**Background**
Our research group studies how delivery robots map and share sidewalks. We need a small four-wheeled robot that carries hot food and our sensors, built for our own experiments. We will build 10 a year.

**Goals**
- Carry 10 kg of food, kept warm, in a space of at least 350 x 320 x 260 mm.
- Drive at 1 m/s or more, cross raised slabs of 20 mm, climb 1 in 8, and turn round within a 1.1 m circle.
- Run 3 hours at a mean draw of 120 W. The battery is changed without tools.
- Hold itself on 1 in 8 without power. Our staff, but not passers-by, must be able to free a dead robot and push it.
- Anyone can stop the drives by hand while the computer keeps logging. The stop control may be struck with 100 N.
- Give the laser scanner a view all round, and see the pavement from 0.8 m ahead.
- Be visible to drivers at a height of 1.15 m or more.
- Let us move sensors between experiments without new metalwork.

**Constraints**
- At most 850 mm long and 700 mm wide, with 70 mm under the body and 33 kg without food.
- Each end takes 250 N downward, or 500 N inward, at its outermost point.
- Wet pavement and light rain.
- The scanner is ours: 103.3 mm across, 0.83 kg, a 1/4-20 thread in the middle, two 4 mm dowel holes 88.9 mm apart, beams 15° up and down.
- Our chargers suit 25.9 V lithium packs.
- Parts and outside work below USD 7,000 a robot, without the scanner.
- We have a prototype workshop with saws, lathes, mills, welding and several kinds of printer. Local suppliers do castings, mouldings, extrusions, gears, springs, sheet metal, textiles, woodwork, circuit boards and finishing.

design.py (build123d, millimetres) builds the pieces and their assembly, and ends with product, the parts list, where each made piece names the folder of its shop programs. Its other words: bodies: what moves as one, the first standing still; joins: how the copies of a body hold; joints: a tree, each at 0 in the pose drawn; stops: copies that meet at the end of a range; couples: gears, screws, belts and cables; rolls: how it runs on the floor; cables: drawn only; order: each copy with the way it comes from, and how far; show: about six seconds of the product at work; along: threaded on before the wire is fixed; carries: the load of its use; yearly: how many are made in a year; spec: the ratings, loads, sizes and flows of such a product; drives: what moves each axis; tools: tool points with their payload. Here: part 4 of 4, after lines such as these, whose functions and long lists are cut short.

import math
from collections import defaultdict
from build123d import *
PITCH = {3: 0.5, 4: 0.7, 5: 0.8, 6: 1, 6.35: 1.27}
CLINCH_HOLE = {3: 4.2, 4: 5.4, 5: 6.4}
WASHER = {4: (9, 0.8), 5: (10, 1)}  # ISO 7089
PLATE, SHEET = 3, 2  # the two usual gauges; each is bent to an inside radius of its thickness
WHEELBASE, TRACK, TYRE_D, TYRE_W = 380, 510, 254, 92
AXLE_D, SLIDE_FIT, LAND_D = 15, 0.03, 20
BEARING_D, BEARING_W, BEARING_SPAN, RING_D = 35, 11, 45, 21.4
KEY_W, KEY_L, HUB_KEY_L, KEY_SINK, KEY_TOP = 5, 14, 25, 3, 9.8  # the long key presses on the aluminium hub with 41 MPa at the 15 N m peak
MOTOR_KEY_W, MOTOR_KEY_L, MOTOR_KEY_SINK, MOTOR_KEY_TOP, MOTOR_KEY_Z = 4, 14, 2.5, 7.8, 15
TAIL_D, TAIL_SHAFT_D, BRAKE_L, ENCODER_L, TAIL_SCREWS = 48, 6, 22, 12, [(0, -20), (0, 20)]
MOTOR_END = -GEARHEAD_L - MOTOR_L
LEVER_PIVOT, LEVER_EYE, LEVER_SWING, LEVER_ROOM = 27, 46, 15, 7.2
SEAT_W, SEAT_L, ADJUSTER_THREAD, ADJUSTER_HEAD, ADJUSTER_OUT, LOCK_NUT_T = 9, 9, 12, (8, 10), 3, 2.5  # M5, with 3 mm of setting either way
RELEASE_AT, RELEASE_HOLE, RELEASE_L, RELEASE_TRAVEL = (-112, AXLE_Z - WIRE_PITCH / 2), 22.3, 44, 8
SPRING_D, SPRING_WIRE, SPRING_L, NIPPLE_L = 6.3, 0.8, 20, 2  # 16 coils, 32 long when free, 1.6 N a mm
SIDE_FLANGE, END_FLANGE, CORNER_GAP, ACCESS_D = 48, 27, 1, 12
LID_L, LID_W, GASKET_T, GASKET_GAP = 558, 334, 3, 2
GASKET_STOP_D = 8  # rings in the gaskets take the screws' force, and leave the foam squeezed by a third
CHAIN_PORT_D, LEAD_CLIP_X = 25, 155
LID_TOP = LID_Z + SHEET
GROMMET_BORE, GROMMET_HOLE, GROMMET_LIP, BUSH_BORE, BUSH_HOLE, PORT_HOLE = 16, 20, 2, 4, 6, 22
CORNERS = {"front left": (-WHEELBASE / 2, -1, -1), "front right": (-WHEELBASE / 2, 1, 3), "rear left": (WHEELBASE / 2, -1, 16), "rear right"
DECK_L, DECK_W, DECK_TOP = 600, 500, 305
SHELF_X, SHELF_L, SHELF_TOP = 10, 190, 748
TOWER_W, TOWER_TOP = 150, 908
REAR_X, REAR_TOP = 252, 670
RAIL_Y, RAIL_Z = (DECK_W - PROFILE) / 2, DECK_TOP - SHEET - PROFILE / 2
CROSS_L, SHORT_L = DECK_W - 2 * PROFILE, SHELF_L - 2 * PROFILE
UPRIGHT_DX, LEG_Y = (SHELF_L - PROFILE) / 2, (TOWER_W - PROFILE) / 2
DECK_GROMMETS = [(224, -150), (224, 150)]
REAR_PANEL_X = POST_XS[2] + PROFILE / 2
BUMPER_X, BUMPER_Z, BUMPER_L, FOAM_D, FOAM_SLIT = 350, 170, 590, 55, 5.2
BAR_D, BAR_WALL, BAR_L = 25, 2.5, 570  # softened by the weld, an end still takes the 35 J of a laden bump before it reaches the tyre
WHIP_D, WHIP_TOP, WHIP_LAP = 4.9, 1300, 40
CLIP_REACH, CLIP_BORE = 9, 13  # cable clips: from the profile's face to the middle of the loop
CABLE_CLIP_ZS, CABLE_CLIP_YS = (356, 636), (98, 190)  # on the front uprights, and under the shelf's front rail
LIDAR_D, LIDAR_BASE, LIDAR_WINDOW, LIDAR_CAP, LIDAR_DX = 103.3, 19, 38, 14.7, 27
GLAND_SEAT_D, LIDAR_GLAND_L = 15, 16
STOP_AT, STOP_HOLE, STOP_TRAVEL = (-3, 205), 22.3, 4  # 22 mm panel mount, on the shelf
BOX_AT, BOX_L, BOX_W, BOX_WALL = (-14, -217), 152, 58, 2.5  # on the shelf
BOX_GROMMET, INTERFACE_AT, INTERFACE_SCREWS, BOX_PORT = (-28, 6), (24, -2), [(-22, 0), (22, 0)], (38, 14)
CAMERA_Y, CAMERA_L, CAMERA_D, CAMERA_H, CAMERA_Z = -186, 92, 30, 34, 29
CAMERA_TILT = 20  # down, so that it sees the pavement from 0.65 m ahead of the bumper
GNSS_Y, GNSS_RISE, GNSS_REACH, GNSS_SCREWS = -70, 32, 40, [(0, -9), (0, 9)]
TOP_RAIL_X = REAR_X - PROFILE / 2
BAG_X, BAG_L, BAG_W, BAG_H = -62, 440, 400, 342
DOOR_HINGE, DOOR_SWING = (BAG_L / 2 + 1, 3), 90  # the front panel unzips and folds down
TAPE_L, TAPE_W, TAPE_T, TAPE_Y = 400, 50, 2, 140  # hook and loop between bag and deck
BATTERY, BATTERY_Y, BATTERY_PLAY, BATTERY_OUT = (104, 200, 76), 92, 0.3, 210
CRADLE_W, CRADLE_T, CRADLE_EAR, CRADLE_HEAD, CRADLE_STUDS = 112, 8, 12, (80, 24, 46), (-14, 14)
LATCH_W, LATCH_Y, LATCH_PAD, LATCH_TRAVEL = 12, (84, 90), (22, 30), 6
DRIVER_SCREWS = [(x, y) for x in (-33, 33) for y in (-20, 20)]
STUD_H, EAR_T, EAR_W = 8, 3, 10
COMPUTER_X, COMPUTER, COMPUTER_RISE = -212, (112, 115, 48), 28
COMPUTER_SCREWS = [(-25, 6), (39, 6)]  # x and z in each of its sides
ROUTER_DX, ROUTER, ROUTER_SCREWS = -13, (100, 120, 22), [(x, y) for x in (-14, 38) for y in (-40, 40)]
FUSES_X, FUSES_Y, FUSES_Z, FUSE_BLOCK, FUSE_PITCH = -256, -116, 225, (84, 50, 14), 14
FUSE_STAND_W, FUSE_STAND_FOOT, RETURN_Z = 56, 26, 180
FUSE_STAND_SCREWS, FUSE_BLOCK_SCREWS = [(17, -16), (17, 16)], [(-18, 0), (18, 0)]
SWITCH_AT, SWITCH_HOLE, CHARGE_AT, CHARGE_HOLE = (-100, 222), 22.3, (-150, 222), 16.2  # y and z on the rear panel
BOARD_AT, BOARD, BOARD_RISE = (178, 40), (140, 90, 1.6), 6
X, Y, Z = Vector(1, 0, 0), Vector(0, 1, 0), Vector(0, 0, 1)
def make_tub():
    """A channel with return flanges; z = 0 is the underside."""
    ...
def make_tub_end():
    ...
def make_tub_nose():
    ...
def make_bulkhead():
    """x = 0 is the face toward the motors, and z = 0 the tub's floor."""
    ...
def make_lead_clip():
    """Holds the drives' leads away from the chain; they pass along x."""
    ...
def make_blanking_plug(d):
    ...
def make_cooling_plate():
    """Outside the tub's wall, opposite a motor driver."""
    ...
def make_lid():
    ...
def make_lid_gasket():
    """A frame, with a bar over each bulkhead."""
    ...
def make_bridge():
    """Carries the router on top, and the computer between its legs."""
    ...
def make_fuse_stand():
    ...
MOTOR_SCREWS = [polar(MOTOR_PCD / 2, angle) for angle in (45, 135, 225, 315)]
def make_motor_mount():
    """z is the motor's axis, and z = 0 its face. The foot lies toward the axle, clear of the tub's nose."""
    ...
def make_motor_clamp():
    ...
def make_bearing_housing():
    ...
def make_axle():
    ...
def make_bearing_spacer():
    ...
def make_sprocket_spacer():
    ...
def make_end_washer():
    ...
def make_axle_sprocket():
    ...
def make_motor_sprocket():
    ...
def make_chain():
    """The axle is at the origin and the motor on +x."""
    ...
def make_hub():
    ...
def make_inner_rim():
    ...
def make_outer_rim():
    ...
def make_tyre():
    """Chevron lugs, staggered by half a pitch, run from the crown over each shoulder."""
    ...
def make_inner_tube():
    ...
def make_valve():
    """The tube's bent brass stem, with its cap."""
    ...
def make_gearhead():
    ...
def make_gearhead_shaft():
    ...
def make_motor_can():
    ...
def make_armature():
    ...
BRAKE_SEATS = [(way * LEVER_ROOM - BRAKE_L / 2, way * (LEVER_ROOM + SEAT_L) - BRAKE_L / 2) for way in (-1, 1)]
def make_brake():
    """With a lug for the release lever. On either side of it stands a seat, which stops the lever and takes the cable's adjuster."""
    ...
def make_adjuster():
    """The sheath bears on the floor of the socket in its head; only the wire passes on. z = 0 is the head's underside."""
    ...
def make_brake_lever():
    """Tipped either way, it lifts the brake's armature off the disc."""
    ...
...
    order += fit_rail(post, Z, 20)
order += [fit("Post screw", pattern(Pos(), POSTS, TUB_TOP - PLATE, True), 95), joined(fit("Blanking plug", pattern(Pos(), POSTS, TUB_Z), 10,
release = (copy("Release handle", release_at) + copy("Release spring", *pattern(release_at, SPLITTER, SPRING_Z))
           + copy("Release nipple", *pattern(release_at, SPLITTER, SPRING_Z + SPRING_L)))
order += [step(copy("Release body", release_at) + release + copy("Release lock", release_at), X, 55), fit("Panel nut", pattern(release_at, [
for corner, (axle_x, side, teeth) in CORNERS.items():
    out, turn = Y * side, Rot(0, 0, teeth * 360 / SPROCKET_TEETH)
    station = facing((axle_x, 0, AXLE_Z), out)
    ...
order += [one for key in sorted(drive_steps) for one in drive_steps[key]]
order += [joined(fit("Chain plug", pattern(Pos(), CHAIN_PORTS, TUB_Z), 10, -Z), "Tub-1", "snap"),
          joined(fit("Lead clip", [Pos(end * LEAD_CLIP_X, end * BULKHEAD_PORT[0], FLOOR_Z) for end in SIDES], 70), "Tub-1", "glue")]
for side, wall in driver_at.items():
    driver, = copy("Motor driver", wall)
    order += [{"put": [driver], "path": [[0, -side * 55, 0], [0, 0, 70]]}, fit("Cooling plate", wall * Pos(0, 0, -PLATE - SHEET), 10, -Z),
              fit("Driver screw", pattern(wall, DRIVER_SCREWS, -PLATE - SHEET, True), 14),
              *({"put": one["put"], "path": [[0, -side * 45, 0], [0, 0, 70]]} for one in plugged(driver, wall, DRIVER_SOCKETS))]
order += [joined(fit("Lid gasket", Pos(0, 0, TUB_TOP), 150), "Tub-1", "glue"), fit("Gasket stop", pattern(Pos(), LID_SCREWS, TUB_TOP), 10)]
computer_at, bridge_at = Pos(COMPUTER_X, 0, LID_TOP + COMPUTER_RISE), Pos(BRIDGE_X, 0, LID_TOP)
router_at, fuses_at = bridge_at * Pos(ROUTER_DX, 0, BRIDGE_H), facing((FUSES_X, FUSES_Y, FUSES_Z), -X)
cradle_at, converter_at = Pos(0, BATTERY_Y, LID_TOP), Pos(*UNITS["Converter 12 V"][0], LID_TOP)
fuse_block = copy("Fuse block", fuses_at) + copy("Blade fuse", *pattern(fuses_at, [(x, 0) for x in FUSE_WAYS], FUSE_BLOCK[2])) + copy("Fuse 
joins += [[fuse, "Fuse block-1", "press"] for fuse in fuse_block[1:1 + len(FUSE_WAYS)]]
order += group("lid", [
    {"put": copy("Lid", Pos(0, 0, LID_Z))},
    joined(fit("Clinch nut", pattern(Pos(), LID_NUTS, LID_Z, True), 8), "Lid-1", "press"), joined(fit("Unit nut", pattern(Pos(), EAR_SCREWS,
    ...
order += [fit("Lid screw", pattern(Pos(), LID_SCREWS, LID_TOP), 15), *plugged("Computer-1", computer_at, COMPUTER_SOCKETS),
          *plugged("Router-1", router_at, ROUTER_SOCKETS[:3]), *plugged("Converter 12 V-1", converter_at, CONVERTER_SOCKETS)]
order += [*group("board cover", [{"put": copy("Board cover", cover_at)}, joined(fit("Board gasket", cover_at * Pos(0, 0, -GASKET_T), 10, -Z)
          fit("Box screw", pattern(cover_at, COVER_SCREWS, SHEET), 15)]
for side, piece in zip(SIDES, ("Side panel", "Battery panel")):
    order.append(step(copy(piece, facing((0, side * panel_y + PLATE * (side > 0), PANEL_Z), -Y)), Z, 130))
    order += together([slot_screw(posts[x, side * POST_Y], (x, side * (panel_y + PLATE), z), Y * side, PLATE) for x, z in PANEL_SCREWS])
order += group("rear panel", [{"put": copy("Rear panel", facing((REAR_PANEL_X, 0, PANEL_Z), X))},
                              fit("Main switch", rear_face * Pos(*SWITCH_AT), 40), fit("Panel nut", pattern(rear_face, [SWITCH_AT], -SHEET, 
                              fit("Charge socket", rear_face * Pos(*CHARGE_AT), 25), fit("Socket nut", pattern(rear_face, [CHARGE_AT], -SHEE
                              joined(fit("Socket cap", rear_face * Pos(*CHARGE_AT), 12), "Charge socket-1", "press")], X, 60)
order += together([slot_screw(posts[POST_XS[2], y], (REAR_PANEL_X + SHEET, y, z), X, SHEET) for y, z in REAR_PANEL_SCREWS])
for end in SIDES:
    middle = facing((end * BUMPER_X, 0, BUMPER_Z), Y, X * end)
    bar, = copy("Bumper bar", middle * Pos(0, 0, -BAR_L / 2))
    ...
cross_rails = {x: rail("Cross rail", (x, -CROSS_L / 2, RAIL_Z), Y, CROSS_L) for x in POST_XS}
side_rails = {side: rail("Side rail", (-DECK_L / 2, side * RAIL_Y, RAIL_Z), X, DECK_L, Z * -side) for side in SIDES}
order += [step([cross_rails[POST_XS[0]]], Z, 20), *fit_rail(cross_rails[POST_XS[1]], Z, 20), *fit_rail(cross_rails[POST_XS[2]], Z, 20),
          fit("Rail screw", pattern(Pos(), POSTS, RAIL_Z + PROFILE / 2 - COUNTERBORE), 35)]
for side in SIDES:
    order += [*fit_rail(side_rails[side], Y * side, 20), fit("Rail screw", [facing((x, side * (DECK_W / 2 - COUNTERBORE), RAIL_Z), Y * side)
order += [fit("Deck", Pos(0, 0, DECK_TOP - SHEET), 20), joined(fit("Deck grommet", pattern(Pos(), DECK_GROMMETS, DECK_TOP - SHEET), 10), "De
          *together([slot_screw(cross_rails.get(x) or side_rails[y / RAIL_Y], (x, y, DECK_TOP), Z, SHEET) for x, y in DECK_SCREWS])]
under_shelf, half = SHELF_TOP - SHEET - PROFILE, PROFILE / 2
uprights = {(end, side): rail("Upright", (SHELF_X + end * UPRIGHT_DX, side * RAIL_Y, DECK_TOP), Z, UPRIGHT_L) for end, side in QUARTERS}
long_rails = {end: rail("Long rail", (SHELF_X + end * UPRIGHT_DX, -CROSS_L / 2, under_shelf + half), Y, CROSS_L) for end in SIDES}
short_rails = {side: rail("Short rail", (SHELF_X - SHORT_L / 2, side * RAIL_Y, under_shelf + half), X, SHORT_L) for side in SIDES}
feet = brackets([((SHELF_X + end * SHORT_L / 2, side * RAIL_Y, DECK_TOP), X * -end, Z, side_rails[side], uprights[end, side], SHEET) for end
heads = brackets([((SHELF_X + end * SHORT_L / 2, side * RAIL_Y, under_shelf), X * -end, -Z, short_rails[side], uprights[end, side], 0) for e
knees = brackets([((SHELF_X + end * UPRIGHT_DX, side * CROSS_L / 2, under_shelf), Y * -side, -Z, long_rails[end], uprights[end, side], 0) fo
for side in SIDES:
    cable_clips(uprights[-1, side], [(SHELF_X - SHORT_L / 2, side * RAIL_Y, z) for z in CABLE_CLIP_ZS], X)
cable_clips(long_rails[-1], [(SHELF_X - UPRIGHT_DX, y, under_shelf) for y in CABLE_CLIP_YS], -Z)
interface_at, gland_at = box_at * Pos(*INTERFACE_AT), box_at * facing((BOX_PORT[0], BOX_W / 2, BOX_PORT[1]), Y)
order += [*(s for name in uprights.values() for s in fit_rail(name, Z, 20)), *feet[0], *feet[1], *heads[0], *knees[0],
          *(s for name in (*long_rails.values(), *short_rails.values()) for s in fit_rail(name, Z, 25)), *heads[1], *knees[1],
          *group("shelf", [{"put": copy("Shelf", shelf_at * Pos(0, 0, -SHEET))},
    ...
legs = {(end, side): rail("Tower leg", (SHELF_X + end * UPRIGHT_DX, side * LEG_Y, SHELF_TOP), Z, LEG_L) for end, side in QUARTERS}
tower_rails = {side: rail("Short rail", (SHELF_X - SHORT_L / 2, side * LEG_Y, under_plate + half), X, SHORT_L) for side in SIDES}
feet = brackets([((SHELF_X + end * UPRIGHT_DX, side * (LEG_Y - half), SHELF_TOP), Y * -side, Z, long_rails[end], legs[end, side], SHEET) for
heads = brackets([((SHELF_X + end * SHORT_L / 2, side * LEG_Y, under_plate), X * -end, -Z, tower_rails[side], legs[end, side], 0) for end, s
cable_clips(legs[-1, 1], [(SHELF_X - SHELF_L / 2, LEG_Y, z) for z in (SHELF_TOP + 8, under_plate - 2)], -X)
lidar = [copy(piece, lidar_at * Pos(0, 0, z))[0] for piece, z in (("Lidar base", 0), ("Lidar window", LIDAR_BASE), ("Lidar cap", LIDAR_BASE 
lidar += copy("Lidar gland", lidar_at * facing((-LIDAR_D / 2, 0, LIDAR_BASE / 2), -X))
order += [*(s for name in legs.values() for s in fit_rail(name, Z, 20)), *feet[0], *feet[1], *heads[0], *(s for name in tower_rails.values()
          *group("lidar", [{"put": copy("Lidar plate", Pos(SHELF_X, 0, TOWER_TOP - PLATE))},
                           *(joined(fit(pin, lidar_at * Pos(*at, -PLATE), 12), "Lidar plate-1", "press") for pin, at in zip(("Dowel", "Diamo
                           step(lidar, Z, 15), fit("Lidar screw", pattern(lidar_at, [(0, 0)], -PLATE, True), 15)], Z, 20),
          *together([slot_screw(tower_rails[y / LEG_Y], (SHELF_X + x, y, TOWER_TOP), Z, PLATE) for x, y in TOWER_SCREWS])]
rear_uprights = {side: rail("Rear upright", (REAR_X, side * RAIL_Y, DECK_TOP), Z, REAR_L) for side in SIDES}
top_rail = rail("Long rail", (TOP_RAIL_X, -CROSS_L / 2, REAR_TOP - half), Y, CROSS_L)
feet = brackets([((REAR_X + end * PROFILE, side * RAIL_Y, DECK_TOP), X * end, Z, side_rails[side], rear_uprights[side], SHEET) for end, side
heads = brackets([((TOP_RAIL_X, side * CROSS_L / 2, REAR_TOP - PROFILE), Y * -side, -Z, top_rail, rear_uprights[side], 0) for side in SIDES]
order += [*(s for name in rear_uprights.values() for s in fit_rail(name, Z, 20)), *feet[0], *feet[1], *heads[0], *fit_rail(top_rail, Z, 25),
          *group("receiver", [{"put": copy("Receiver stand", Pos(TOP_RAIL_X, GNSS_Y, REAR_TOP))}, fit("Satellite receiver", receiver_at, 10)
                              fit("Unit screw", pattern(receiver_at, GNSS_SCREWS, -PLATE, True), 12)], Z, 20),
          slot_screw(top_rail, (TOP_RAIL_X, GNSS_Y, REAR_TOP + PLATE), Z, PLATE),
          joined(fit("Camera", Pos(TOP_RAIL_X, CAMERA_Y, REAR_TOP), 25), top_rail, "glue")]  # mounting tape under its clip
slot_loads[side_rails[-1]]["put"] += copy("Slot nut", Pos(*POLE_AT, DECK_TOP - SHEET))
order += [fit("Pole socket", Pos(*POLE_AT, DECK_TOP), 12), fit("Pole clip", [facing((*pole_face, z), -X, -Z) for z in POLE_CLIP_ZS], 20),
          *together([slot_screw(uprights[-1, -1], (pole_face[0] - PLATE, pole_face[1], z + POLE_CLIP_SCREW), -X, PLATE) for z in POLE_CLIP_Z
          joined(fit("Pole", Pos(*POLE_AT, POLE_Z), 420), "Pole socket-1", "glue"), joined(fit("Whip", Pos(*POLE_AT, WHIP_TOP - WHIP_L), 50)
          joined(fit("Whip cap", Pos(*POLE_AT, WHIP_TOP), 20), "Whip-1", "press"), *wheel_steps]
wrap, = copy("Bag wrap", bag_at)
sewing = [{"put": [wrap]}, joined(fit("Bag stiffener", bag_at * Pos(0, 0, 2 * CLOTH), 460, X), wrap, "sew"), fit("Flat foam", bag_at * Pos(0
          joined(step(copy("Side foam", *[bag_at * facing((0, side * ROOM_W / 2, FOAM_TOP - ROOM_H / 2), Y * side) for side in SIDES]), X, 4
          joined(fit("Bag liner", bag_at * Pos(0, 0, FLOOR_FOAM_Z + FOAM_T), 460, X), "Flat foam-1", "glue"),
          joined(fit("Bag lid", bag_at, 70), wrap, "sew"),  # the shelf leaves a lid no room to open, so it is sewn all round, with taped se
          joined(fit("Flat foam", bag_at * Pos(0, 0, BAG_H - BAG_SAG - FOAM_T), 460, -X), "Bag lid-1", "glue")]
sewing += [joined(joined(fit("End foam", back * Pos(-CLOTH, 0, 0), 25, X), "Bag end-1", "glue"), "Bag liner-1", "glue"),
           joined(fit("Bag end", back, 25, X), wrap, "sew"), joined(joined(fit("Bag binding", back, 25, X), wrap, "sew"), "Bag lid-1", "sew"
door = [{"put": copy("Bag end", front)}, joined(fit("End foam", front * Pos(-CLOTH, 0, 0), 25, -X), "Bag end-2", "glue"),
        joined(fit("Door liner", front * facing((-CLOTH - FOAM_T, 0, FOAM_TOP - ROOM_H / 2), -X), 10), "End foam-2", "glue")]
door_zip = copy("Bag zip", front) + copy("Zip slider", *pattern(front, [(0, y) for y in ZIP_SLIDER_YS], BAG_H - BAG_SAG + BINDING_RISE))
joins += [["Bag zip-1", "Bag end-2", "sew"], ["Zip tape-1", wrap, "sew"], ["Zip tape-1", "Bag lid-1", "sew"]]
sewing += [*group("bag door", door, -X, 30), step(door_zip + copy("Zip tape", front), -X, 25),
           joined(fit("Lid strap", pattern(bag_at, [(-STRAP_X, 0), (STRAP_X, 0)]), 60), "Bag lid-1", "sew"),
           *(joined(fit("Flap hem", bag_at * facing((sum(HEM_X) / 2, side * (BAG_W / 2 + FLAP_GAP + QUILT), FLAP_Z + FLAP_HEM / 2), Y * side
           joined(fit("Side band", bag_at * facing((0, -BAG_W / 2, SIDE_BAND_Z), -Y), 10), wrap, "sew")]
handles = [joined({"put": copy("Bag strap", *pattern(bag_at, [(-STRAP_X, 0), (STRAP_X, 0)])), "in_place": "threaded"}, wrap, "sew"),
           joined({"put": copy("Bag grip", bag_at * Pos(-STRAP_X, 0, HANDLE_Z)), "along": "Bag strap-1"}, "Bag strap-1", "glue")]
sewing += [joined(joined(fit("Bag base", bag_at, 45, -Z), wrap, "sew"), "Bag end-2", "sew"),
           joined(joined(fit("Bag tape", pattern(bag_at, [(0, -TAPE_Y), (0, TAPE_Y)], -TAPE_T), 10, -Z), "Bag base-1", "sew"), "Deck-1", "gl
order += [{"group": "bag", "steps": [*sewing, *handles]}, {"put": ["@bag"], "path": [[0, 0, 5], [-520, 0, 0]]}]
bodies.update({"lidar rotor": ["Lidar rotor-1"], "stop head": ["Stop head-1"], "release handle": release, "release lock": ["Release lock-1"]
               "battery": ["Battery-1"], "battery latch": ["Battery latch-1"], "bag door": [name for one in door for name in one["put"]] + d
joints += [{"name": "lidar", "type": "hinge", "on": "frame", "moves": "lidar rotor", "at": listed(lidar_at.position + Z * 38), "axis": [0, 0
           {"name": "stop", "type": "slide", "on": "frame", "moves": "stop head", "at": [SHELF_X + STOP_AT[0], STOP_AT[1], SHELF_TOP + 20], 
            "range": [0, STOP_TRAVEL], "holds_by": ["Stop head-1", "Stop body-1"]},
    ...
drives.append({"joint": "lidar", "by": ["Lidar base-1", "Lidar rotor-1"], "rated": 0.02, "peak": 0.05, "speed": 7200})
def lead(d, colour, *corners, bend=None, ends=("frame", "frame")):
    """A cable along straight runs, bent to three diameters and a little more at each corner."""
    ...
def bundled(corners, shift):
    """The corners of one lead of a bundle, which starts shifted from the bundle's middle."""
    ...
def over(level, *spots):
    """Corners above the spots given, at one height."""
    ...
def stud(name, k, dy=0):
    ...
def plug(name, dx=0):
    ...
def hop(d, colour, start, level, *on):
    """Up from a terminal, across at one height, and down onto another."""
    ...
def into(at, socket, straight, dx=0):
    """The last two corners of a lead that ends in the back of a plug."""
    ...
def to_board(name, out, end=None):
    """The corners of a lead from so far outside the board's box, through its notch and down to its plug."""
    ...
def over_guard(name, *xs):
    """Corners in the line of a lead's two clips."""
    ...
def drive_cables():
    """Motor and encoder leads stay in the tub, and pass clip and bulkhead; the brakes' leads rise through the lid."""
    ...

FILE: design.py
def lay_cables():
    # Battery, main fuse, switch and contactor; one diode leads the drivers' braking current past contactor and switch, the other lets the charger's in but none out
    minus, plus = ((x, BATTERY_Y - (BATTERY[1] + CRADLE_HEAD[1]) / 2, LID_TOP + CRADLE_HEAD[2] + STUD_H) for x in CRADLE_STUDS)
    (switch_y, switch_z), (charge_y, charge_z) = SWITCH_AT, CHARGE_AT
    switch_x, charge_x = (REAR_PANEL_X + SHEET - depth for depth in (32, 16))
    coil, sense, radio = to_board("contactor", 14, plug("contactor", -3)), to_board("sense", 48, plug("contactor", 5)), to_board("radio", 13)
    cables = [*drive_cables(), hop(5, "red", plus, 236, stud("Main fuse", 0)), hop(5, "black", minus, 236, stud("Negative bus", 1)),
              lead(5, "red", stud("Main fuse", 1, 1.5), *over(switch_z, stud("Main fuse", 1, 1.5), (120, switch_y - 4), (switch_x, switch_y - 4))),
              lead(5, "red", (switch_x, switch_y + 4, switch_z + 4), (226, switch_y + 4, switch_z + 4), *over(245, (200, -72), stud("Contactor", 1, 2)), stud("Contactor", 1, 2)),
              hop(4, "red", stud("Diode pair", 0), 205, stud("Main fuse", 1, -2)), hop(4, "red", stud("Diode pair", 1), 240, stud("Contactor", 0)),
              hop(3, "red", stud("Diode pair", 2), 199, stud("Charge fuse", 0)),
              lead(3, "red", stud("Charge fuse", 1), *over(charge_z, stud("Charge fuse", 1), (230, charge_y + 2.5), (charge_x, charge_y + 2.5))),
              lead(3, "black", stud("Negative bus", 3, -2), *over(charge_z, stud("Negative bus", 3, -2), (90, charge_y - 2.5), (charge_x, charge_y - 2.5))),
              lead(3, "grey", stud("Contactor", 2), *over(232, stud("Contactor", 2), coil[0]), *coil),
              # The drive rail reaches the board through a 2 A fuse; as far as that, its lead is thick enough for the main fuse
              hop(4, "red", stud("Contactor", 0, -2.5), 233, stud("Sense fuse", 0)), lead(2, "red", stud("Sense fuse", 1), *over(sense[0][2], stud("Sense fuse", 1)), *sense),
              lead(3, "grey", stud("Inertial unit", 0), *over(194, stud("Inertial unit", 0), (plug("inertial unit")[0], stud("Inertial unit", 0)[1])), *to_board("inertial unit", 10)),
              lead(3, "white", stud("Radio receiver", 0), *over(212, stud("Radio receiver", 0), (-130, 72)), *over_guard("radio", -75, radio[0][0]), *radio)]

    # Fuse block: its feed and its return, both thick enough for the main fuse, and three loads, each with a red and a black wire
    x, reach, y = FUSES_X - FUSE_BLOCK[2] / 2, FUSE_BLOCK[1] / 2 + 12, FUSES_Y + FUSE_WAYS[1]
    cables += [hop(4, "red", (x, y, FUSES_Z + reach), 276, (-60, -145), stud("Contactor", 1, -2.5)),
               lead(4, "black", (x, y, FUSES_Z - reach), *over(175, (x, y), (x + 10, -162), (-215, -155)), *over(230, (-175, -145), (-60, -145), stud("Negative bus", 2)), stud("Negative bus", 2))]
    for way, by, level, endings in ((2, [(-150, -123)], 208, [[stud("Converter 12 V", k)] for k in (0, 1)]), (3, [(-148, -109)], 213, [[stud("Converter 5 V", k)] for k in (0, 1)]),
                                    (4, [(-165, -95)], 243, [to_board("supply " + pole, 24, plug("supply", dx)) for pole, dx in (("plus", 2), ("minus", -2))])):
        y, (plus, minus) = FUSES_Y + FUSE_WAYS[way], endings
        cables += [lead(2.5, "red", (x, y, FUSES_Z + reach), *over(283 - 3 * way, (x, y), *by, plus[0]), *plus),
                   lead(2.5, "black", (x, y, FUSES_Z - reach), *over(RETURN_Z, (x, y), (-215, y)), *over(level, (-185, y), *by, minus[0]), *minus)]

    # Computer and router
    for unit, at, socket, straight in (("Converter 12 V", computer_at, COMPUTER_SOCKETS[1], 45), ("Converter 5 V", router_at, ROUTER_SOCKETS[0], 25)):
        for k, colour, dx in ((2, "black", 1.5), (3, "red", -1.5)):
            last = into(at, socket, straight, dx)
            cables.append(lead(2.5, colour, stud(unit, k), *over(last[0][2] + 4 * (k == 2), stud(unit, k)), *last))
    front, router = into(computer_at, COMPUTER_SOCKETS[0], 14), into(router_at, ROUTER_SOCKETS[2], 14)
    usb = to_board("usb", 13, Vector(plug("usb")) + Vector(0, -4, 5))  # its plug is angled
    cables += [lead(3.5, "blue", *usb[::-1], *over_guard("usb", usb[0][0], -75), *into(computer_at, COMPUTER_SOCKETS[4], 25)),
               lead(4, "blue", *front[::-1], *over(184, (front[0][0], 0), router[0]), *router)]

    # Four leads run as one bundle from the shelf down the near front upright, along the deck and through it
    box_x, box_y = SHELF_X + BOX_AT[0], BOX_AT[1]
    hole_x, hole_y = box_x + BOX_GROMMET[0], box_y + BOX_GROMMET[1]
    terminal_x, terminal_z, run_x, run_z = box_x + INTERFACE_AT[0] - 28, SHELF_TOP + 16, SHELF_X - SHORT_L / 2 + CLIP_REACH, 688

    def downward(side, level):
        deck_x, deck_y = DECK_GROMMETS[side > 0]
        return [(run_x, side * RAIL_Y, run_z), (run_x, side * RAIL_Y, 345), (run_x + 14, side * 219, 333), (run_x + 50, side * 219, 314), (deck_x, side * 219, 314), (deck_x, deck_y, 327), (deck_x, deck_y, level)]

    network, camera = into(interface_at, INTERFACE_SOCKETS[0], 50)[::-1], Vector(TOP_RAIL_X, CAMERA_Y, REAR_TOP + CAMERA_Z) - X.rotate(Axis.Y, CAMERA_TILT) * (CAMERA_D / 2)
    receiver = (TOP_RAIL_X - 20, GNSS_Y - GNSS_REACH, REAR_TOP + GNSS_RISE + 6)
    for colour, shift, join_y, level, above, below in (
            ("blue", (1, 0, -1), -130, 264, [*network, *over(SHELF_TOP + 4, (60, -15), (122, -15)), (122, -15, run_z - 2.2)], [(60, -66, 264), *into(router_at, ROUTER_SOCKETS[1], 50)]),
            ("black", (-1, 0, -1), -165, 258, [(terminal_x, hole_y - 3.5, terminal_z), (hole_x, hole_y - 3.5, terminal_z), (hole_x, hole_y - 3.5, run_z - 2.2), (hole_x, -165, run_z - 2.2)],
             [(-27, -128, 258), *into(converter_at, CONVERTER_SOCKETS[0], 15)]),
            ("black", (1, 0, 1), -185, 276, [camera, camera - X * 22, (165, -200, 668), (125, -185, run_z + 2.2)], [(160, -20, 270), *over_guard("camera", 80, -75), *into(computer_at, COMPUTER_SOCKETS[3], 25)]),
            ("black", (-1, 0, 1), -90, 270, [receiver, (190, *receiver[1:]), (140, -90, run_z + 2.2)], [(140, -40, 264), *over_guard("receiver", 80, -75), *into(computer_at, COMPUTER_SOCKETS[2], 25)])):
        cables.append(lead(4, colour, *above, *bundled([(run_x, join_y, run_z), *downward(-1, level)], Vector(shift) * 2.2), *below))

    # The lidar's lead, and the stop loop along the shelf's front rail and down the far front upright
    leg_x, gland_z, stop = SHELF_X - SHELF_L / 2 - CLIP_REACH, TOWER_TOP + LIDAR_BASE / 2, (SHELF_X + STOP_AT[0], STOP_AT[1])
    loop, rail_x, (first, last) = to_board("stop", 24), SHELF_X - UPRIGHT_DX, CABLE_CLIP_YS
    cables += [lead(5, "black", (SHELF_X + LIDAR_DX - LIDAR_D / 2 - LIDAR_GLAND_L, 0, gland_z), (-50, 0, gland_z), (leg_x, LEG_Y, gland_z + 2), *over(717, (leg_x, LEG_Y), (hole_x, LEG_Y), (hole_x, hole_y + 3)),
                    (hole_x, hole_y + 3, terminal_z), (terminal_x, hole_y + 3, terminal_z)),
               lead(4, "black", (*stop, SHELF_TOP - 30), (*stop, 700), *over(under_shelf - CLIP_REACH, (-30, first - 16), (rail_x, first - 16), (rail_x, last + 8)),
                    (run_x, RAIL_Y, 648), *downward(1, loop[0][2])[1:], *loop)]
    return cables


# ---------------------------------------------------------------- pieces

def thread(d, start, end, at=((0, 0),), male=False, pitch=None):
    return [{"male": male, "d": d, "pitch": pitch or PITCH[d], "from": [x, y, start], "to": [x, y, end]} for x, y in at]


def made(name, material, finish, **more):
    return {name: {"folder": name.lower().replace(" ", "_"), "material": material, "finish": finish, **more}}


def bought(name, what, finish=None, material=None, grams=None, **more):
    return {name: {key: value for key, value in {"bought": what, "finish": finish, "material": material, "grams": grams, **more}.items() if value}}


def placed(name, shape):
    return [at * shape for at in places[name]]


BLACK, ANODISED, BLACK_PLASTIC = "#161618 paint", "#141416 anodised", "#1a1a1c plastic"
SHEET_ALLOY, PROFILE_ALLOY = "aluminium 5052-H32", "aluminium 6063-T6"
GEARMOTOR = "planetary gearmotor 52 mm, brushed 24 V 120 W 4000 rpm, 22:1"
BRAKE, ENCODER = "spring-applied holding brake 24 V 5 W 0.2 N m with release lever", "magnetic encoder kit 5 V, two channels, 16 pulses"
LIDAR, STOP = "16-channel lidar VLP-16 with its spindle motor, 12 V 8 W", "emergency stop button 22 mm, latching, NC contact 24 V 5 A"
PACK = "slide-in lithium battery pack 25.9 V 17.5 Ah, 7 x 5 cells, in a sealed case with protection board, thermistor, latch and cradle"
RELEASE = "key-locked pull handle 22 mm, sealed, with sprung splitter for four Bowden cables, NC contact 24 V 5 A"
TUBE, ZIP = "inner tube 4.10/3.50-4 with TR87 valve", "water-repellent zip 8 with binding tapes and two sliders"
FUSE_BOX = "six-way blade fuse block 32 V 100 A with negative bar, 10 A fuses and terminals"

if __name__ == "__main__":
    assembly = Compound(children=[
        *placed("Tub", make_tub()),  # Tub
        *placed("Tub end", make_tub_end()),  # Tub end
        *placed("Tub nose", make_tub_nose()),  # Tub nose
        *placed("Bulkhead", make_bulkhead()),  # Bulkhead
        *placed("Cooling plate", make_cooling_plate()),  # Cooling plate
        *placed("Lid", make_lid()),  # Lid
        *placed("Lid gasket", make_lid_gasket()),  # Lid gasket
        *placed("Bridge", make_bridge()),  # Bridge
        *placed("Fuse stand", make_fuse_stand()),  # Fuse stand
        *placed("Controller board", make_controller_board()),  # Controller board
        *placed("Board box", make_board_box()),  # Board box
        *placed("Board cover", make_board_cover()),  # Board cover
        *placed("Board gasket", make_board_gasket()),  # Board gasket
        *placed("Battery guard", make_battery_guard()),  # Battery guard
        *placed("Motor mount", make_motor_mount()),  # Motor mount
        *placed("Motor clamp", make_motor_clamp()),  # Motor clamp
        *placed("Bearing housing", make_bearing_housing()),  # Bearing housing
        *placed("Axle", make_axle()),  # Axle
        *placed("Bearing spacer", make_bearing_spacer()),  # Bearing spacer
        *placed("Sprocket spacer", make_sprocket_spacer()),  # Sprocket spacer
        *placed("End washer", make_end_washer()),  # End washer
        *placed("Axle sprocket", make_axle_sprocket()),  # Axle sprocket
        *placed("Motor sprocket", make_motor_sprocket()),  # Motor sprocket
        *placed("Hub", make_hub()),  # Hub
        *placed("Inner rim", make_inner_rim()),  # Inner rim
        *placed("Outer rim", make_outer_rim()),  # Outer rim
        *placed("Post", make_post()),  # Post
        *placed("Cross rail", make_cross_rail()),  # Cross rail
        *placed("Side rail", make_side_rail()),  # Side rail
        *placed("Upright", make_upright()),  # Upright
        *placed("Rear upright", make_rear_upright()),  # Rear upright
        *placed("Long rail", make_long_rail()),  # Long rail
        *placed("Short rail", make_short_rail()),  # Short rail
        *placed("Tower leg", make_tower_leg()),  # Tower leg
        *placed("Deck", make_deck()),  # Deck
        *placed("Shelf", make_shelf()),  # Shelf
        *placed("Lidar plate", make_lidar_plate()),  # Lidar plate

        *placed("Side panel", make_side_panel()),  # Side panel
        *placed("Battery panel", make_battery_panel()),  # Battery panel
        *placed("Rear panel", make_rear_panel()),  # Rear panel
        *placed("Bumper arm", make_bumper_arm()),  # Bumper arm
        *placed("Bumper bar", make_bumper_bar()),  # Bumper bar
        *placed("Bumper foam", make_bumper_foam()),  # Bumper foam
        *placed("Pole socket", make_pole_socket()),  # Pole socket
        *placed("Pole", make_pole()),  # Pole
        *placed("Whip", make_whip()),  # Whip
        *placed("Pole clip", make_pole_clip()),  # Pole clip
        *placed("Shelf box", make_shelf_box()),  # Shelf box
        *placed("Box gasket", make_box_gasket()),  # Box gasket
        *placed("Receiver stand", make_receiver_stand()),  # Receiver stand
        *placed("Tyre", make_tyre()),  # Tyre
        *placed("Inner tube", make_inner_tube()),  # Inner tube
        *placed("Valve", make_valve()),  # Valve
        *placed("Chain", make_chain()),  # Chain
        *placed("Gearhead", make_gearhead()),  # Gearhead
        *placed("Gearhead shaft", make_gearhead_shaft()),  # Gearhead shaft
        *placed("Motor can", make_motor_can()),  # Motor can
        *placed("Armature", make_armature()),  # Armature
        *placed("Brake", make_brake()),  # Brake
        *placed("Brake lever", make_brake_lever()),  # Brake lever
        *placed("Brake disc", make_tail_disc(32, -7.9, -4)),  # Brake disc
        *placed("Encoder", make_encoder()),  # Encoder
        *placed("Encoder magnet", make_tail_disc(20, -8, -3)),  # Encoder magnet
        *placed("Bearing inner ring", make_ring(AXLE_D, RING_D, BEARING_W)),  # Bearing inner ring
        *placed("Bearing outer ring", make_ring(RING_D + 0.1, BEARING_D, BEARING_W)),  # Bearing outer ring
        *placed("Circlip", make_circlip()),  # Circlip
        *placed("Lip seal", make_lip_seal()),  # Lip seal
        *placed("Axle key", make_key(KEY_L, KEY_W)),  # Axle key
        *placed("Hub key", make_key(HUB_KEY_L, KEY_W)),  # Hub key
        *placed("Motor key", make_key(MOTOR_KEY_L, MOTOR_KEY_W)),  # Motor key
        *placed("Battery", make_battery()),  # Battery
        *placed("Battery latch", make_battery_latch()),  # Battery latch
        *placed("Battery cradle", make_battery_cradle()),  # Battery cradle
        *placed("Motor driver", make_motor_driver()),  # Motor driver
        *placed("Converter 12 V", make_unit("Converter 12 V")),  # Converter 12 V
        *placed("Converter 5 V", make_unit("Converter 5 V")),  # Converter 5 V
        *placed("Inertial unit", make_unit("Inertial unit")),  # Inertial unit
        *placed("Radio receiver", make_unit("Radio receiver")),  # Radio receiver
        *placed("Negative bus", make_unit("Negative bus")),  # Negative bus
        *placed("Contactor", make_unit("Contactor")),  # Contactor
        *placed("Main fuse", make_unit("Main fuse")),  # Main fuse
        *placed("Diode pair", make_unit("Diode pair")),  # Diode pair
        *placed("Charge fuse", make_unit("Charge fuse")),  # Charge fuse
        *placed("Sense fuse", make_unit("Sense fuse")),  # Sense fuse
        *placed("Computer", make_computer()),  # Computer
        *placed("Router", make_router()),  # Router
        *placed("Fuse block", make_fuse_block()),  # Fuse block
        *placed("Blade fuse", make_blade_fuse()),  # Blade fuse
        *placed("Fuse terminal", make_crimp()),  # Fuse terminal
        *placed("Main switch", make_main_switch()),  # Main switch
        *placed("Charge socket", make_charge_socket()),  # Charge socket
        *placed("Socket cap", make_socket_cap()),  # Socket cap
        *placed("Release body", make_release_body()),  # Release body
        *placed("Release handle", make_release_handle()),  # Release handle
        *placed("Release lock", make_release_lock()),  # Release lock
        *placed("Release spring", make_ring(SPRING_D - 2 * SPRING_WIRE, SPRING_D, SPRING_L)),  # Release spring
        *placed("Release nipple", make_nipple()),  # Release nipple
        *placed("Adjuster", make_adjuster()),  # Adjuster
        *placed("Lock nut", make_lock_nut()),  # Lock nut
        *placed("USB plug", make_plug("USB plug")),  # USB plug
        *placed("Network plug", make_plug("Network plug")),  # Network plug
        *placed("Power plug", make_plug("Power plug")),  # Power plug
        *placed("Driver plug", make_plug("Driver plug")),  # Driver plug
        *placed("Signal plug", make_plug("Signal plug")),  # Signal plug
        *placed("Router plug", make_plug("Router plug")),  # Router plug
        *placed("Motor plug A", make_plug("Motor plug A")),  # Motor plug A
        *placed("Motor plug B", make_plug("Motor plug B")),  # Motor plug B
        *placed("Encoder plug A", make_plug("Encoder plug A")),  # Encoder plug A
        *placed("Encoder plug B", make_plug("Encoder plug B")),  # Encoder plug B
        *placed("Lidar base", make_lidar_base()),  # Lidar base
        *placed("Lidar window", make_ring(LIDAR_D - 7, LIDAR_D - 1, LIDAR_WINDOW)),  # Lidar window
        *placed("Lidar cap", make_lidar_cap()),  # Lidar cap
        *placed("Lidar gland", make_lidar_gland()),  # Lidar gland
        *placed("Lidar rotor", make_lidar_rotor()),  # Lidar rotor
        *placed("Lidar interface", make_interface_board()),  # Lidar interface
        *placed("Stop body", make_stop_body()),  # Stop body
        *placed("Stop head", make_stop_head()),  # Stop head
        *placed("Camera", make_camera()),  # Camera
        *placed("Satellite receiver", make_case((40, 46, 13), GNSS_SCREWS, 6, 3)),  # Satellite receiver
        *placed("Bag wrap", make_bag_wrap()),  # Bag wrap
        *placed("Bag end", make_bag_end()),  # Bag end
        *placed("Bag base", make_bag_base()),  # Bag base
        *placed("Bag lid", make_bag_lid()),  # Bag lid
        *placed("Bag liner", make_bag_liner()),  # Bag liner
        *placed("Bag stiffener", make_bag_stiffener()),  # Bag stiffener
        *placed("Flat foam", make_flat_foam()),  # Flat foam
        *placed("Side foam", make_side_foam()),  # Side foam
        *placed("End foam", make_end_foam()),  # End foam
        *placed("Bag strap", make_bag_strap()),  # Bag strap
        *placed("Lid strap", make_lid_strap()),  # Lid strap
        *placed("Flap hem", make_flap_hem()),  # Flap hem
        *placed("Side band", make_side_band()),  # Side band
        *placed("Bag binding", make_bag_binding()),  # Bag binding
        *placed("Bag zip", make_zip_half(1)),  # Bag zip
        *placed("Zip tape", make_zip_half(-1)),  # Zip tape
        *placed("Zip slider", make_zip_slider()),  # Zip slider
        *placed("Door liner", make_door_liner()),  # Door liner
        *placed("Bag grip", make_bag_grip()),  # Bag grip
        *placed("Bag tape", make_pad(TAPE_L, TAPE_W, TAPE_T)),  # Bag tape
        *placed("Corner bracket", make_bracket(round_web=True)),  # Corner bracket
        *placed("Gusset bracket", make_bracket(round_web=False)),  # Gusset bracket
        *placed("Slot nut", make_slot_nut()),  # Slot nut
        *placed("Cable clip", make_cable_clip()),  # Cable clip
        *placed("Lead clip", make_lead_clip()),  # Lead clip
        *placed("Cable gland", make_gland()),  # Cable gland
        *placed("Gland nut", make_panel_nut(12, 15)),  # Gland nut
        *placed("Bumper tie", make_bumper_tie()),  # Bumper tie
        *placed("Bar plug", make_bar_plug()),  # Bar plug
        *placed("Whip cap", make_whip_cap()),  # Whip cap
        *placed("Lid grommet", make_grommet(SHEET, hole=PORT_HOLE)),  # Lid grommet
        *placed("Deck grommet", make_grommet(SHEET)),  # Deck grommet
        *placed("Lead grommet", make_grommet(PLATE, BUSH_BORE, BUSH_HOLE)),  # Lead grommet
        *placed("Panel nut", make_panel_nut(22, 26)),  # Panel nut
        *placed("Socket nut", make_panel_nut(16, 19)),  # Socket nut
        *placed("Clinch nut", make_clinch_nut(4)),  # Clinch nut
        *placed("Bumper nut", make_clinch_nut(5)),  # Bumper nut
        *placed("Standoff", make_ring(3, CLINCH_HOLE[3], BOARD_RISE + SHEET)),  # Standoff
        *placed("Unit nut", make_clinch_nut(3)),  # Unit nut
        *placed("Gasket stop", make_ring(4.3, GASKET_STOP_D, GASKET_GAP)),  # Gasket stop
        *placed("Blanking plug", make_blanking_plug(ACCESS_D)),  # Blanking plug
        *placed("Chain plug", make_blanking_plug(CHAIN_PORT_D)),  # Chain plug
        *placed("Mount nut", make_clinch_nut(5)),  # Mount nut
        *placed("Dowel", make_dowel()),  # Dowel
        *placed("Diamond pin", make_diamond_pin()),  # Diamond pin
        *placed("Rim bolt", make_rim_bolt()),  # Rim bolt
        *placed("Rim nut", make_rim_nut()),  # Rim nut
        *placed("Set screw", make_set_screw()),  # Set screw
        *placed("Box screw", make_tapping_screw()),  # Box screw
        *placed("Lidar screw", make_button_screw(6.35, 9.5)),  # Lidar screw
        *placed("Frame screw", make_button_screw(5, 8)),  # Frame screw
        *placed("Foot screw", make_button_screw(5, 10)),  # Foot screw
        *placed("Panel screw", make_washer_screw(make_button_screw(5, 8), 5)),  # Panel screw
        *placed("Bumper screw", make_washer_screw(make_button_screw(5, 12), 5)),  # Bumper screw
        *placed("Mount screw", make_washer_screw(make_button_screw(5, 12), 5)),  # Mount screw
        *placed("Lid screw", make_washer_screw(make_button_screw(4, 10), 4)),  # Lid screw
        *placed("Hub screw", make_button_screw(5, 10)),  # Hub screw
        *placed("Bridge screw", make_button_screw(4, 8)),  # Bridge screw
        *placed("Driver screw", make_button_screw(3, 10)),  # Driver screw
        *placed("Unit screw", make_button_screw(3, 6)),  # Unit screw
        *placed("Post screw", make_washer_screw(make_cap_screw(5, 16), 5)),  # Post screw
        *placed("Rail screw", make_cap_screw(5, 25)),  # Rail screw
        *placed("End screw", make_cap_screw(5, 16)),  # End screw
        *placed("Motor screw", make_cap_screw(5, 10)),  # Motor screw
        *placed("Housing screw", make_cap_screw(6, 12)),  # Housing screw
        *placed("Tail screw", make_cap_screw(3, 40)),  # Tail screw
        *placed("Pinch screw", make_cap_screw(4, 20)),  # Pinch screw
        *placed("Ear screw", make_button_screw(3, 8)),  # Ear screw
    ])

product = {
    "name": "Sidewalk delivery robot prototype",
    "yearly": 10,
    "pieces": {
        **made("Tub", SHEET_ALLOY, BLACK), **made("Tub end", SHEET_ALLOY, BLACK), **made("Tub nose", SHEET_ALLOY, BLACK), **made("Cooling plate", SHEET_ALLOY, "aluminium"),
        **made("Bulkhead", SHEET_ALLOY, BLACK), **made("Lid", SHEET_ALLOY, BLACK), **made("Lid gasket", "foam", "black rubber"),
        **made("Bridge", SHEET_ALLOY, BLACK), **made("Fuse stand", SHEET_ALLOY, BLACK), **made("Controller board", "FR4", "green plastic"),
        **made("Motor mount", SHEET_ALLOY, "aluminium"), **made("Motor clamp", SHEET_ALLOY, "aluminium"),
        **made("Bearing housing", "aluminium 6061-T6", "aluminium"), **made("Axle", "steel C45", "blackened steel"),
        **made("Bearing spacer", "aluminium 6061-T6", "aluminium"), **made("Sprocket spacer", "aluminium 6061-T6", "aluminium"), **made("End washer", "mild steel S235", "blackened steel"),
        **made("Axle sprocket", "steel C45", "blackened steel"), **made("Motor sprocket", "steel C45", "blackened steel"), **made("Hub", "aluminium 6061-T6", ANODISED),
        **made("Inner rim", "structural steel S355", BLACK), **made("Outer rim", "structural steel S355", BLACK),
        **made("Post", PROFILE_ALLOY, ANODISED), **made("Cross rail", PROFILE_ALLOY, ANODISED), **made("Side rail", PROFILE_ALLOY, ANODISED), **made("Upright", PROFILE_ALLOY, ANODISED),
        **made("Rear upright", PROFILE_ALLOY, ANODISED), **made("Long rail", PROFILE_ALLOY, ANODISED), **made("Short rail", PROFILE_ALLOY, ANODISED), **made("Tower leg", PROFILE_ALLOY, ANODISED),
        **made("Deck", SHEET_ALLOY, BLACK), **made("Shelf", SHEET_ALLOY, BLACK), **made("Lidar plate", SHEET_ALLOY, BLACK),
        **made("Side panel", "ABS", BLACK_PLASTIC), **made("Battery panel", "ABS", BLACK_PLASTIC), **made("Rear panel", SHEET_ALLOY, BLACK),
        **made("Bumper arm", SHEET_ALLOY, BLACK), **made("Bumper bar", "aluminium 6061-T6", BLACK), **made("Bumper foam", "foam", "#59595c rubber"),
        **made("Pole socket", "aluminium 6061-T6", "white paint"), **made("Pole clip", "PA12", "white plastic"),
        **made("Pole", "PBT-GF30", "white plastic"), **made("Whip", "PBT-GF30", "white plastic"),
        **made("Shelf box", "PA12", "#232326 plastic"), **made("Box gasket", "foam", "black rubber"), **made("Receiver stand", SHEET_ALLOY, BLACK),
        **made("Board box", "PA12", "#232326 plastic"), **made("Board cover", "PC", "clear"), **made("Board gasket", "foam", "black rubber"), **made("Battery guard", "PA12", "#232326 plastic"),
        **made("Bag wrap", "fabric", "#3f4145 fabric"), **made("Bag end", "fabric", "#4a4c51 fabric"), **made("Bag lid", "fabric", "#54575d fabric"),
        **made("Bag base", "fabric", "#1b1b1d fabric"), **made("Bag strap", "fabric", "#141416 fabric"), **made("Bag liner", "fabric", "#b9bcc0 fabric"),
        **made("Door liner", "fabric", "#b9bcc0 fabric"), **made("Lid strap", "fabric", "#2b2c30 fabric"), **made("Flap hem", "fabric", "#54575d fabric"), **made("Side band", "fabric", "#141416 fabric"),
        **made("Bag stiffener", "PP", "white plastic"), **made("Flat foam", "foam", "white rubber"), **made("Side foam", "foam", "white rubber"), **made("End foam", "foam", "white rubber"),
        **bought("Tyre", "tiller tyre 4.10/3.50-4", "#1c1c1e rubber", "rubber NR", 780),
        **bought("Inner tube", TUBE, "black rubber", "rubber", 130), **bought("Valve", TUBE, "brass", "brass C360", 12),
        **bought("Chain", "roller chain ANSI 25, pitch 6.35, 40 links, 254 mm long", "blackened steel", "steel C45", 36),
        **bought("Gearhead", GEARMOTOR, "steel", "steel C45", 330, threads=thread(5, 0, -10, MOTOR_SCREWS)), **bought("Gearhead shaft", GEARMOTOR, "steel", "steel C45", 190),
        **bought("Motor can", GEARMOTOR, "zinc steel", "steel DC01", 450, threads=thread(3, MOTOR_END, MOTOR_END + 8, TAIL_SCREWS)), **bought("Armature", GEARMOTOR, "copper", "steel C45", 320),
        **bought("Brake", BRAKE, "blackened steel", "steel C45", 135, threads=[one for seat in BRAKE_SEATS for one in thread(5, *seat, [(LEVER_EYE, 0)])]),
        **bought("Brake lever", BRAKE, "zinc steel", "steel C45", 3), **bought("Brake disc", BRAKE, "brown plastic", "bakelite", 8),
        **bought("Encoder", ENCODER, BLACK_PLASTIC, "PA6-GF30", 18), **bought("Encoder magnet", ENCODER, "dark grey plastic", "PA6", 5),
        **bought("Bearing inner ring", "BEARING 6202", grams=14), **bought("Bearing outer ring", "BEARING 6202", grams=31),  # sealed, C3; 45 g with balls and cage
        **bought("Circlip", "internal circlip DIN 472 35 x 1.5", "blackened steel", "spring steel", 4, flexible=True), **bought("Lip seal", "lip seal DIN 3760 20 x 35 x 7", "black rubber", "rubber NBR", 8),
        **bought("Axle key", "parallel key DIN 6885 A 5 x 5 x 14", "steel", "steel C45"), **bought("Motor key", "parallel key DIN 6885 A 4 x 4 x 14", "steel", "steel C45"),
        **bought("Hub key", "parallel key DIN 6885 A 5 x 5 x 25", "steel", "steel C45"),
        **bought("Battery", PACK, BLACK_PLASTIC, "PC-ABS V0", 2400), **bought("Battery latch", PACK, "dark grey plastic", "PA6-GF30", 5),
        **bought("Battery cradle", PACK, BLACK_PLASTIC, "PA6-GF30", 150),
        **bought("Motor driver", "dual motor driver 6 to 34 V 2 x 15 A with encoder inputs, speed loops, serial port and enable input", "#1f5d34 plastic", "aluminium 6061-T6", 65, threads=thread(3, 0, 6, DRIVER_SCREWS)),
        **{name: bought(name, what, finish, material, grams)[name] for name, what, finish, material, grams in (
            ("Converter 12 V", "DC-DC converter 24 V to 12 V 8 A", "aluminium", "aluminium A380", 120), ("Converter 5 V", "DC-DC converter 24 V to 5 V 3 A", "aluminium", "aluminium A380", 45),
            ("Inertial unit", "inertial sensor module 5 V", "#c8501e paint", "aluminium 6061-T6", 15), ("Radio receiver", "radio control receiver 5 V", "#c9c9cc plastic", "ABS", 15),
            ("Negative bus", "bus bar, four studs, 100 A", BLACK_PLASTIC, "PBT-GF30", 50), ("Contactor", "contactor 60 A, coil 24 V 4 W", BLACK_PLASTIC, "PBT-GF30", 150),
            ("Diode pair", "dual Schottky diode module 100 V 2 x 30 A, common cathode, insulated base", BLACK_PLASTIC, "PBT-GF30", 30),
            ("Main fuse", "fuse holder with 40 A fuse", BLACK_PLASTIC, "PBT-GF30", 40), ("Charge fuse", "fuse holder with 7.5 A fuse", BLACK_PLASTIC, "PBT-GF30", 15),
            ("Sense fuse", "fuse holder with 2 A fuse", BLACK_PLASTIC, "PBT-GF30", 15))},
        **bought("Computer", "mini computer 12 V 40 W with fan", "#2a2d33 plastic", "aluminium A380", 520,
                 threads=[{"male": False, "d": 3, "pitch": PITCH[3], "from": [x, side * COMPUTER[1] / 2, z], "to": [x, side * (COMPUTER[1] / 2 - 6), z]} for x, z in COMPUTER_SCREWS for side in SIDES]),
        **bought("Router", "cellular router with network switch 5 V 6 W", "#202124 plastic", "ABS", 170, threads=thread(3, 0, 6, ROUTER_SCREWS)),
        **bought("Fuse block", FUSE_BOX, BLACK_PLASTIC, "PBT-GF30", 90, threads=thread(3, 0, 6, FUSE_BLOCK_SCREWS)),
        **bought("Blade fuse", FUSE_BOX, "#a3181c plastic", "PA6", 1.5), **bought("Fuse terminal", FUSE_BOX, "#c01c20 plastic", "PVC", 1),
        **bought("Main switch", "battery isolator switch 48 V 60 A", "#c01c20 plastic", "PA6-GF30", 45, threads=thread(22, 0, -14, male=True, pitch=1)),
        **bought("Charge socket", "charging socket 16 mm, two female poles, 10 A", "chrome", "zinc", 14, threads=thread(16, 0, -11, male=True, pitch=1)),
        **bought("Socket cap", "rubber cap for a 16 mm socket", "black rubber", "rubber EPDM"),
        **bought("Release body", RELEASE, "zinc steel", "zinc", 45, threads=thread(22, 0, -14, male=True, pitch=1)), **bought("Release handle", RELEASE, "#d9b310 plastic", "PA6-GF30", 15),
        **bought("Release lock", RELEASE, "chrome", "zinc", 13), **bought("Release spring", RELEASE, "zinc steel", "spring steel", 1.2), **bought("Release nipple", RELEASE, "brass", "brass C360", 0.5),
        **bought("Adjuster", "Bowden barrel adjuster M5 x 12 for 4 mm sheath", "brass", "brass C360", threads=thread(5, 0, -ADJUSTER_THREAD, male=True)), **bought("Lock nut", "ISO4035 M5"),
        **{name: bought(name, what, BLACK_PLASTIC, "PVC")[name] for name, what in (
            ("USB plug", "USB A plug"), ("Network plug", "RJ45 plug"), ("Power plug", "keyed two-pole DC plug 12 V 8 A"), ("Router plug", "flat keyed two-pole DC plug 5 V 3 A"),
            ("Driver plug", "keyed two-pole supply plug 40 A"), ("Motor plug A", "two-pole motor plug 15 A, key A"), ("Motor plug B", "two-pole motor plug 15 A, key B"),
            ("Signal plug", "keyed four-pole signal plug, one row"), ("Encoder plug A", "four-pole signal plug, two rows, key A"), ("Encoder plug B", "four-pole signal plug, two rows, key B"))},
        **bought("Lidar base", LIDAR, "#b4b6b9 paint", "aluminium A380", 330, threads=thread(6.35, 0, 8)), **bought("Lidar window", LIDAR, "#1d3428 plastic", "PC", 45),
        **bought("Lidar cap", LIDAR, "#c9cbce paint", "aluminium A380", 105), **bought("Lidar rotor", LIDAR, BLACK_PLASTIC, "aluminium A380", 350),
        **bought("Lidar gland", LIDAR, BLACK_PLASTIC, "PA6"),
        **bought("Lidar interface", "interface board of the lidar, 12 V, with 3 A fuse", "green plastic", "FR4", 35, threads=thread(3, 0, 4.5, INTERFACE_SCREWS)),
        **bought("Stop body", STOP, "chrome", "zinc", 40, threads=thread(22, 0, -16, male=True, pitch=1)), **bought("Stop head", STOP, "#c8202c plastic", "PA6", 12),
        **bought("Camera", "USB webcam 5 V with its clip", BLACK_PLASTIC, "ABS", 130),
        **bought("Satellite receiver", "USB satellite receiver 5 V", BLACK_PLASTIC, "ABS", 35, threads=thread(3, 0, 6, GNSS_SCREWS)),
        **bought("Bag binding", "edge binding tape 25 mm", "#141416 fabric", "fabric", 20), **bought("Bag zip", ZIP, "#141416 fabric", "fabric", 16),
        **bought("Zip tape", ZIP, "#141416 fabric", "fabric", 16), **bought("Zip slider", ZIP, BLACK, "zinc", 3),
        **bought("Bag grip", "padded wrap-round handle sleeve", "#1b1b1d fabric", "foam", 40),
        **bought("Bag tape", "self-adhesive hook-and-loop tape 50 mm, both halves", "#141416 fabric", "fabric", 14),
        **bought("Corner bracket", "cast corner bracket 28 x 28 for 20 series profile", "aluminium", "aluminium A380"),
        **bought("Gusset bracket", "cast gusset bracket 28 x 28 for 20 series profile", "aluminium", "aluminium A380"),
        **bought("Slot nut", "T-slot nut M5 with spring ball, slot 6", "zinc steel", "mild steel S235", threads=thread(5, -0.4, -4.9)),
        **bought("Cable clip", "cable clip for slot 6", "white plastic", "PA6"), **bought("Bumper tie", "cable tie 7 x 250", "#d8385c plastic", "PA6", flexible=True),
        **bought("Whip cap", "vinyl end cap 5 mm", "white plastic", "TPE"), **bought("Bar plug", "end plug for 25 x 2.5 tube", BLACK_PLASTIC, "LDPE"),
        **bought("Lid grommet", "split rubber grommet 16 x 22 for 2 mm sheet", "black rubber", "rubber EPDM"), **bought("Deck grommet", "split rubber grommet 16 x 20 for 2 mm sheet", "black rubber", "rubber EPDM"),
        **bought("Lead grommet", "rubber grommet 4 x 6 for 3 mm sheet", "black rubber", "rubber EPDM"), **bought("Lead clip", "self-adhesive harness clip 16", "white plastic", "PA6"),
        **bought("Cable gland", "cable gland M12 x 1.5", BLACK_PLASTIC, "PA6", threads=thread(12, 0, -8, male=True, pitch=1.5)),
        **bought("Gland nut", "gland lock nut M12 x 1.5", BLACK_PLASTIC, "PA6", threads=thread(12, 0, 3.5, pitch=1.5)),
        **bought("Panel nut", "panel nut M22 x 1", "chrome", "brass C360", threads=thread(22, 0, 3.5, pitch=1)), **bought("Socket nut", "panel nut M16 x 1", "chrome", "brass C360", threads=thread(16, 0, 3.5, pitch=1)),
        **bought("Clinch nut", "CLINCH M4"), **bought("Bumper nut", "CLINCH M5"), **bought("Standoff", "STANDOFF M3x8"),
        **bought("Unit nut", "CLINCH M3"), **bought("Dowel", "ISO2338 4x8"), **bought("Diamond pin", "diamond locating pin, head 4 x 5, press-fit shank 3 x 3", "steel", "stainless steel 420"),
        **bought("Gasket stop", "aluminium spacer 4.3 x 8 x 2", "aluminium", "aluminium 6061-T6"), **bought("Blanking plug", "blanking grommet 12 for 3 mm sheet", "black rubber", "rubber EPDM"),
        **bought("Chain plug", "blanking grommet 25 for 3 mm sheet", "black rubber", "rubber EPDM"),
        **bought("Rim bolt", "hexagon flange bolt DIN 6921 M6 x 12", "zinc steel", "bolt steel 23MnB4", threads=thread(6, 0, -12, male=True)),
        **bought("Rim nut", "flange lock nut DIN 6927 M6", "zinc steel", "cold-heading steel C10C", threads=thread(6, 0, 7)),
        **bought("Mount nut", "CLINCH M5"), **bought("Set screw", "ISO4026 M4x4"), **bought("Box screw", "TAPPING 2.9x9.5"),
        **bought("Lidar screw", "button head screw 1/4-20 x 3/8", "stainless steel", "stainless steel 304", threads=thread(6.35, 0, -9.5, male=True)),
        **bought("Frame screw", "ISO7380 M5x8", "stainless steel"), **bought("Foot screw", "ISO7380 M5x10", "stainless steel"), **bought("Hub screw", "ISO7380 M5x10", "stainless steel"),
        **{name: bought(name, f"{head} screw M{d} x {length} with captive washer", "stainless steel", "stainless steel 304", threads=thread(d, 0, WASHER[d][1] - length, male=True))[name]
           for name, head, d, length in (("Panel screw", "button head", 5, 8), ("Bumper screw", "button head", 5, 12), ("Mount screw", "button head", 5, 12),
                                         ("Lid screw", "button head", 4, 10), ("Post screw", "socket cap", 5, 16))},
        **bought("Bridge screw", "ISO7380 M4x8"), **bought("Driver screw", "ISO7380 M3x10"), **bought("Unit screw", "ISO7380 M3x6"),
        **bought("Rail screw", "ISO4762 M5x25", "blackened steel"), **bought("End screw", "ISO4762 M5x16", "blackened steel"),
        **bought("Motor screw", "ISO4762 M5x10"), **bought("Housing screw", "ISO4762 M6x12"), **bought("Tail screw", "ISO4762 M3x40"),
        **bought("Ear screw", "ISO7380 M3x8"), **bought("Pinch screw", "ISO4762 M4x20"),
    },

    "bodies": bodies, "joins": joins, "joints": joints, "couples": couples, "drives": drives, "order": order,
    "stops": [{"joint": "stop", "at": STOP_TRAVEL, "between": ["Stop head-1", "Stop body-1"]},
              {"joint": "release", "at": RELEASE_TRAVEL, "between": ["Release handle-1", "Release body-1"]},
              {"joint": "battery", "at": 0, "between": ["Battery-1", "Battery cradle-1"]}, {"joint": "battery latch", "at": LATCH_TRAVEL, "between": ["Battery latch-1", "Battery-1"]}],
    "rolls": {"along": [1, 0, 0], "wheels": [[corner + " wheel", f"Tyre-{k + 1}"] for k, corner in enumerate(CORNERS)]},
    "tools": [{"on": "Deck-1", "at": [BAG_X, 0, DECK_TOP + BAG_H / 2], "payload_kg": 10}],
    "carries": [{"on": ["Deck-1"], "newtons": 100}],  # the food stands on the bag's floor, which lies on the deck
    # Battery 25.9 V (29.4 full), then 70 mm of lead to the 40 A fuse, then the main switch. The charger's 5 A enter by a 7.5 A fuse and a diode, so the socket is dead.
    # Drive rail 25.9 V, 26 A rated and 40 A peak, behind the contactor, which closes once the board has precharged it: 6 mm2 to the contactor, 4 mm2 to each driver.
    #   A diode returns the braking current to the battery when contactor or switch is open. The board fills and reads the rail through a 2 A fuse, and so finds a welded contactor.
    #   A dual driver of 2 x 15 A serves each axle. Each motor (6.5 A rated, 10 A peak) and its encoder are plugged into it, and it closes their speed loops.
    #   Each driver has one lead to the board: the serial line both ways, and the enable line, which falls with the stop loop.
    # Fuse block 25.9 V, 8 A: feed and return are 4 mm2; each of its three loads has a 10 A fuse and 1 mm2.
    # Coil rail 24 V, 1 A, from a converter on the board, which is fed from the fuse block. Stop button, release handle and watchdog relay lie in series in it.
    #   Behind them the four brakes (0.2 A each) and the contactor's coil (0.17 A) have an output each: the brakes lift once the motors hold, and park it with the drives alive.
    #   The board's 5 V, 0.3 A feeds the inertial unit and the radio receiver; USB joins it to the computer.
    # 12 V, 8 A converter: computer, and the lidar interface, which has its own fuse, feeds the lidar through its lead and sends its data to the router.
    # 5 V, 3 A converter: router. Camera and satellite receiver hang on the computer's USB.
    "cables": lay_cables(),
    "show": [{"move": {"roll": 900, "lidar": 1620}, "seconds": 2.2}, {"move": {"roll": 500, "lidar": 2520}, "seconds": 1.2}, {"move": {"bag door": DOOR_SWING, "lidar": 3420}, "seconds": 1.2},
             {"move": {"bag door": 0, "lidar": 4320}, "seconds": 1.2}, {"move": {"stop": STOP_TRAVEL, "lidar": 4680}, "seconds": 0.5}],
    "spec": {"grams": 33000, "size": [2 * BUMPER_X + FOAM_D, TRACK + TYRE_W, WHIP_TOP + 4], "volts": 25.9, "watts": 120, "run_hours": 3,
             "loads": [{"on": "Bumper bar-1", "newtons": 250, "way": [0, 0, -1], "at": [-BUMPER_X, -BAR_L / 2, BUMPER_Z]},
                       {"on": "Bumper bar-2", "newtons": 500, "way": [-1, 0, 0], "at": [BUMPER_X, -BAR_L / 2, BUMPER_Z]},  # all four wheels push one end against a post
                       {"on": "Fuse block-1", "newtons": 40, "way": [1, 0, 0], "at": [FUSES_X - FUSE_BLOCK[2], FUSES_Y, FUSES_Z]}]},
}
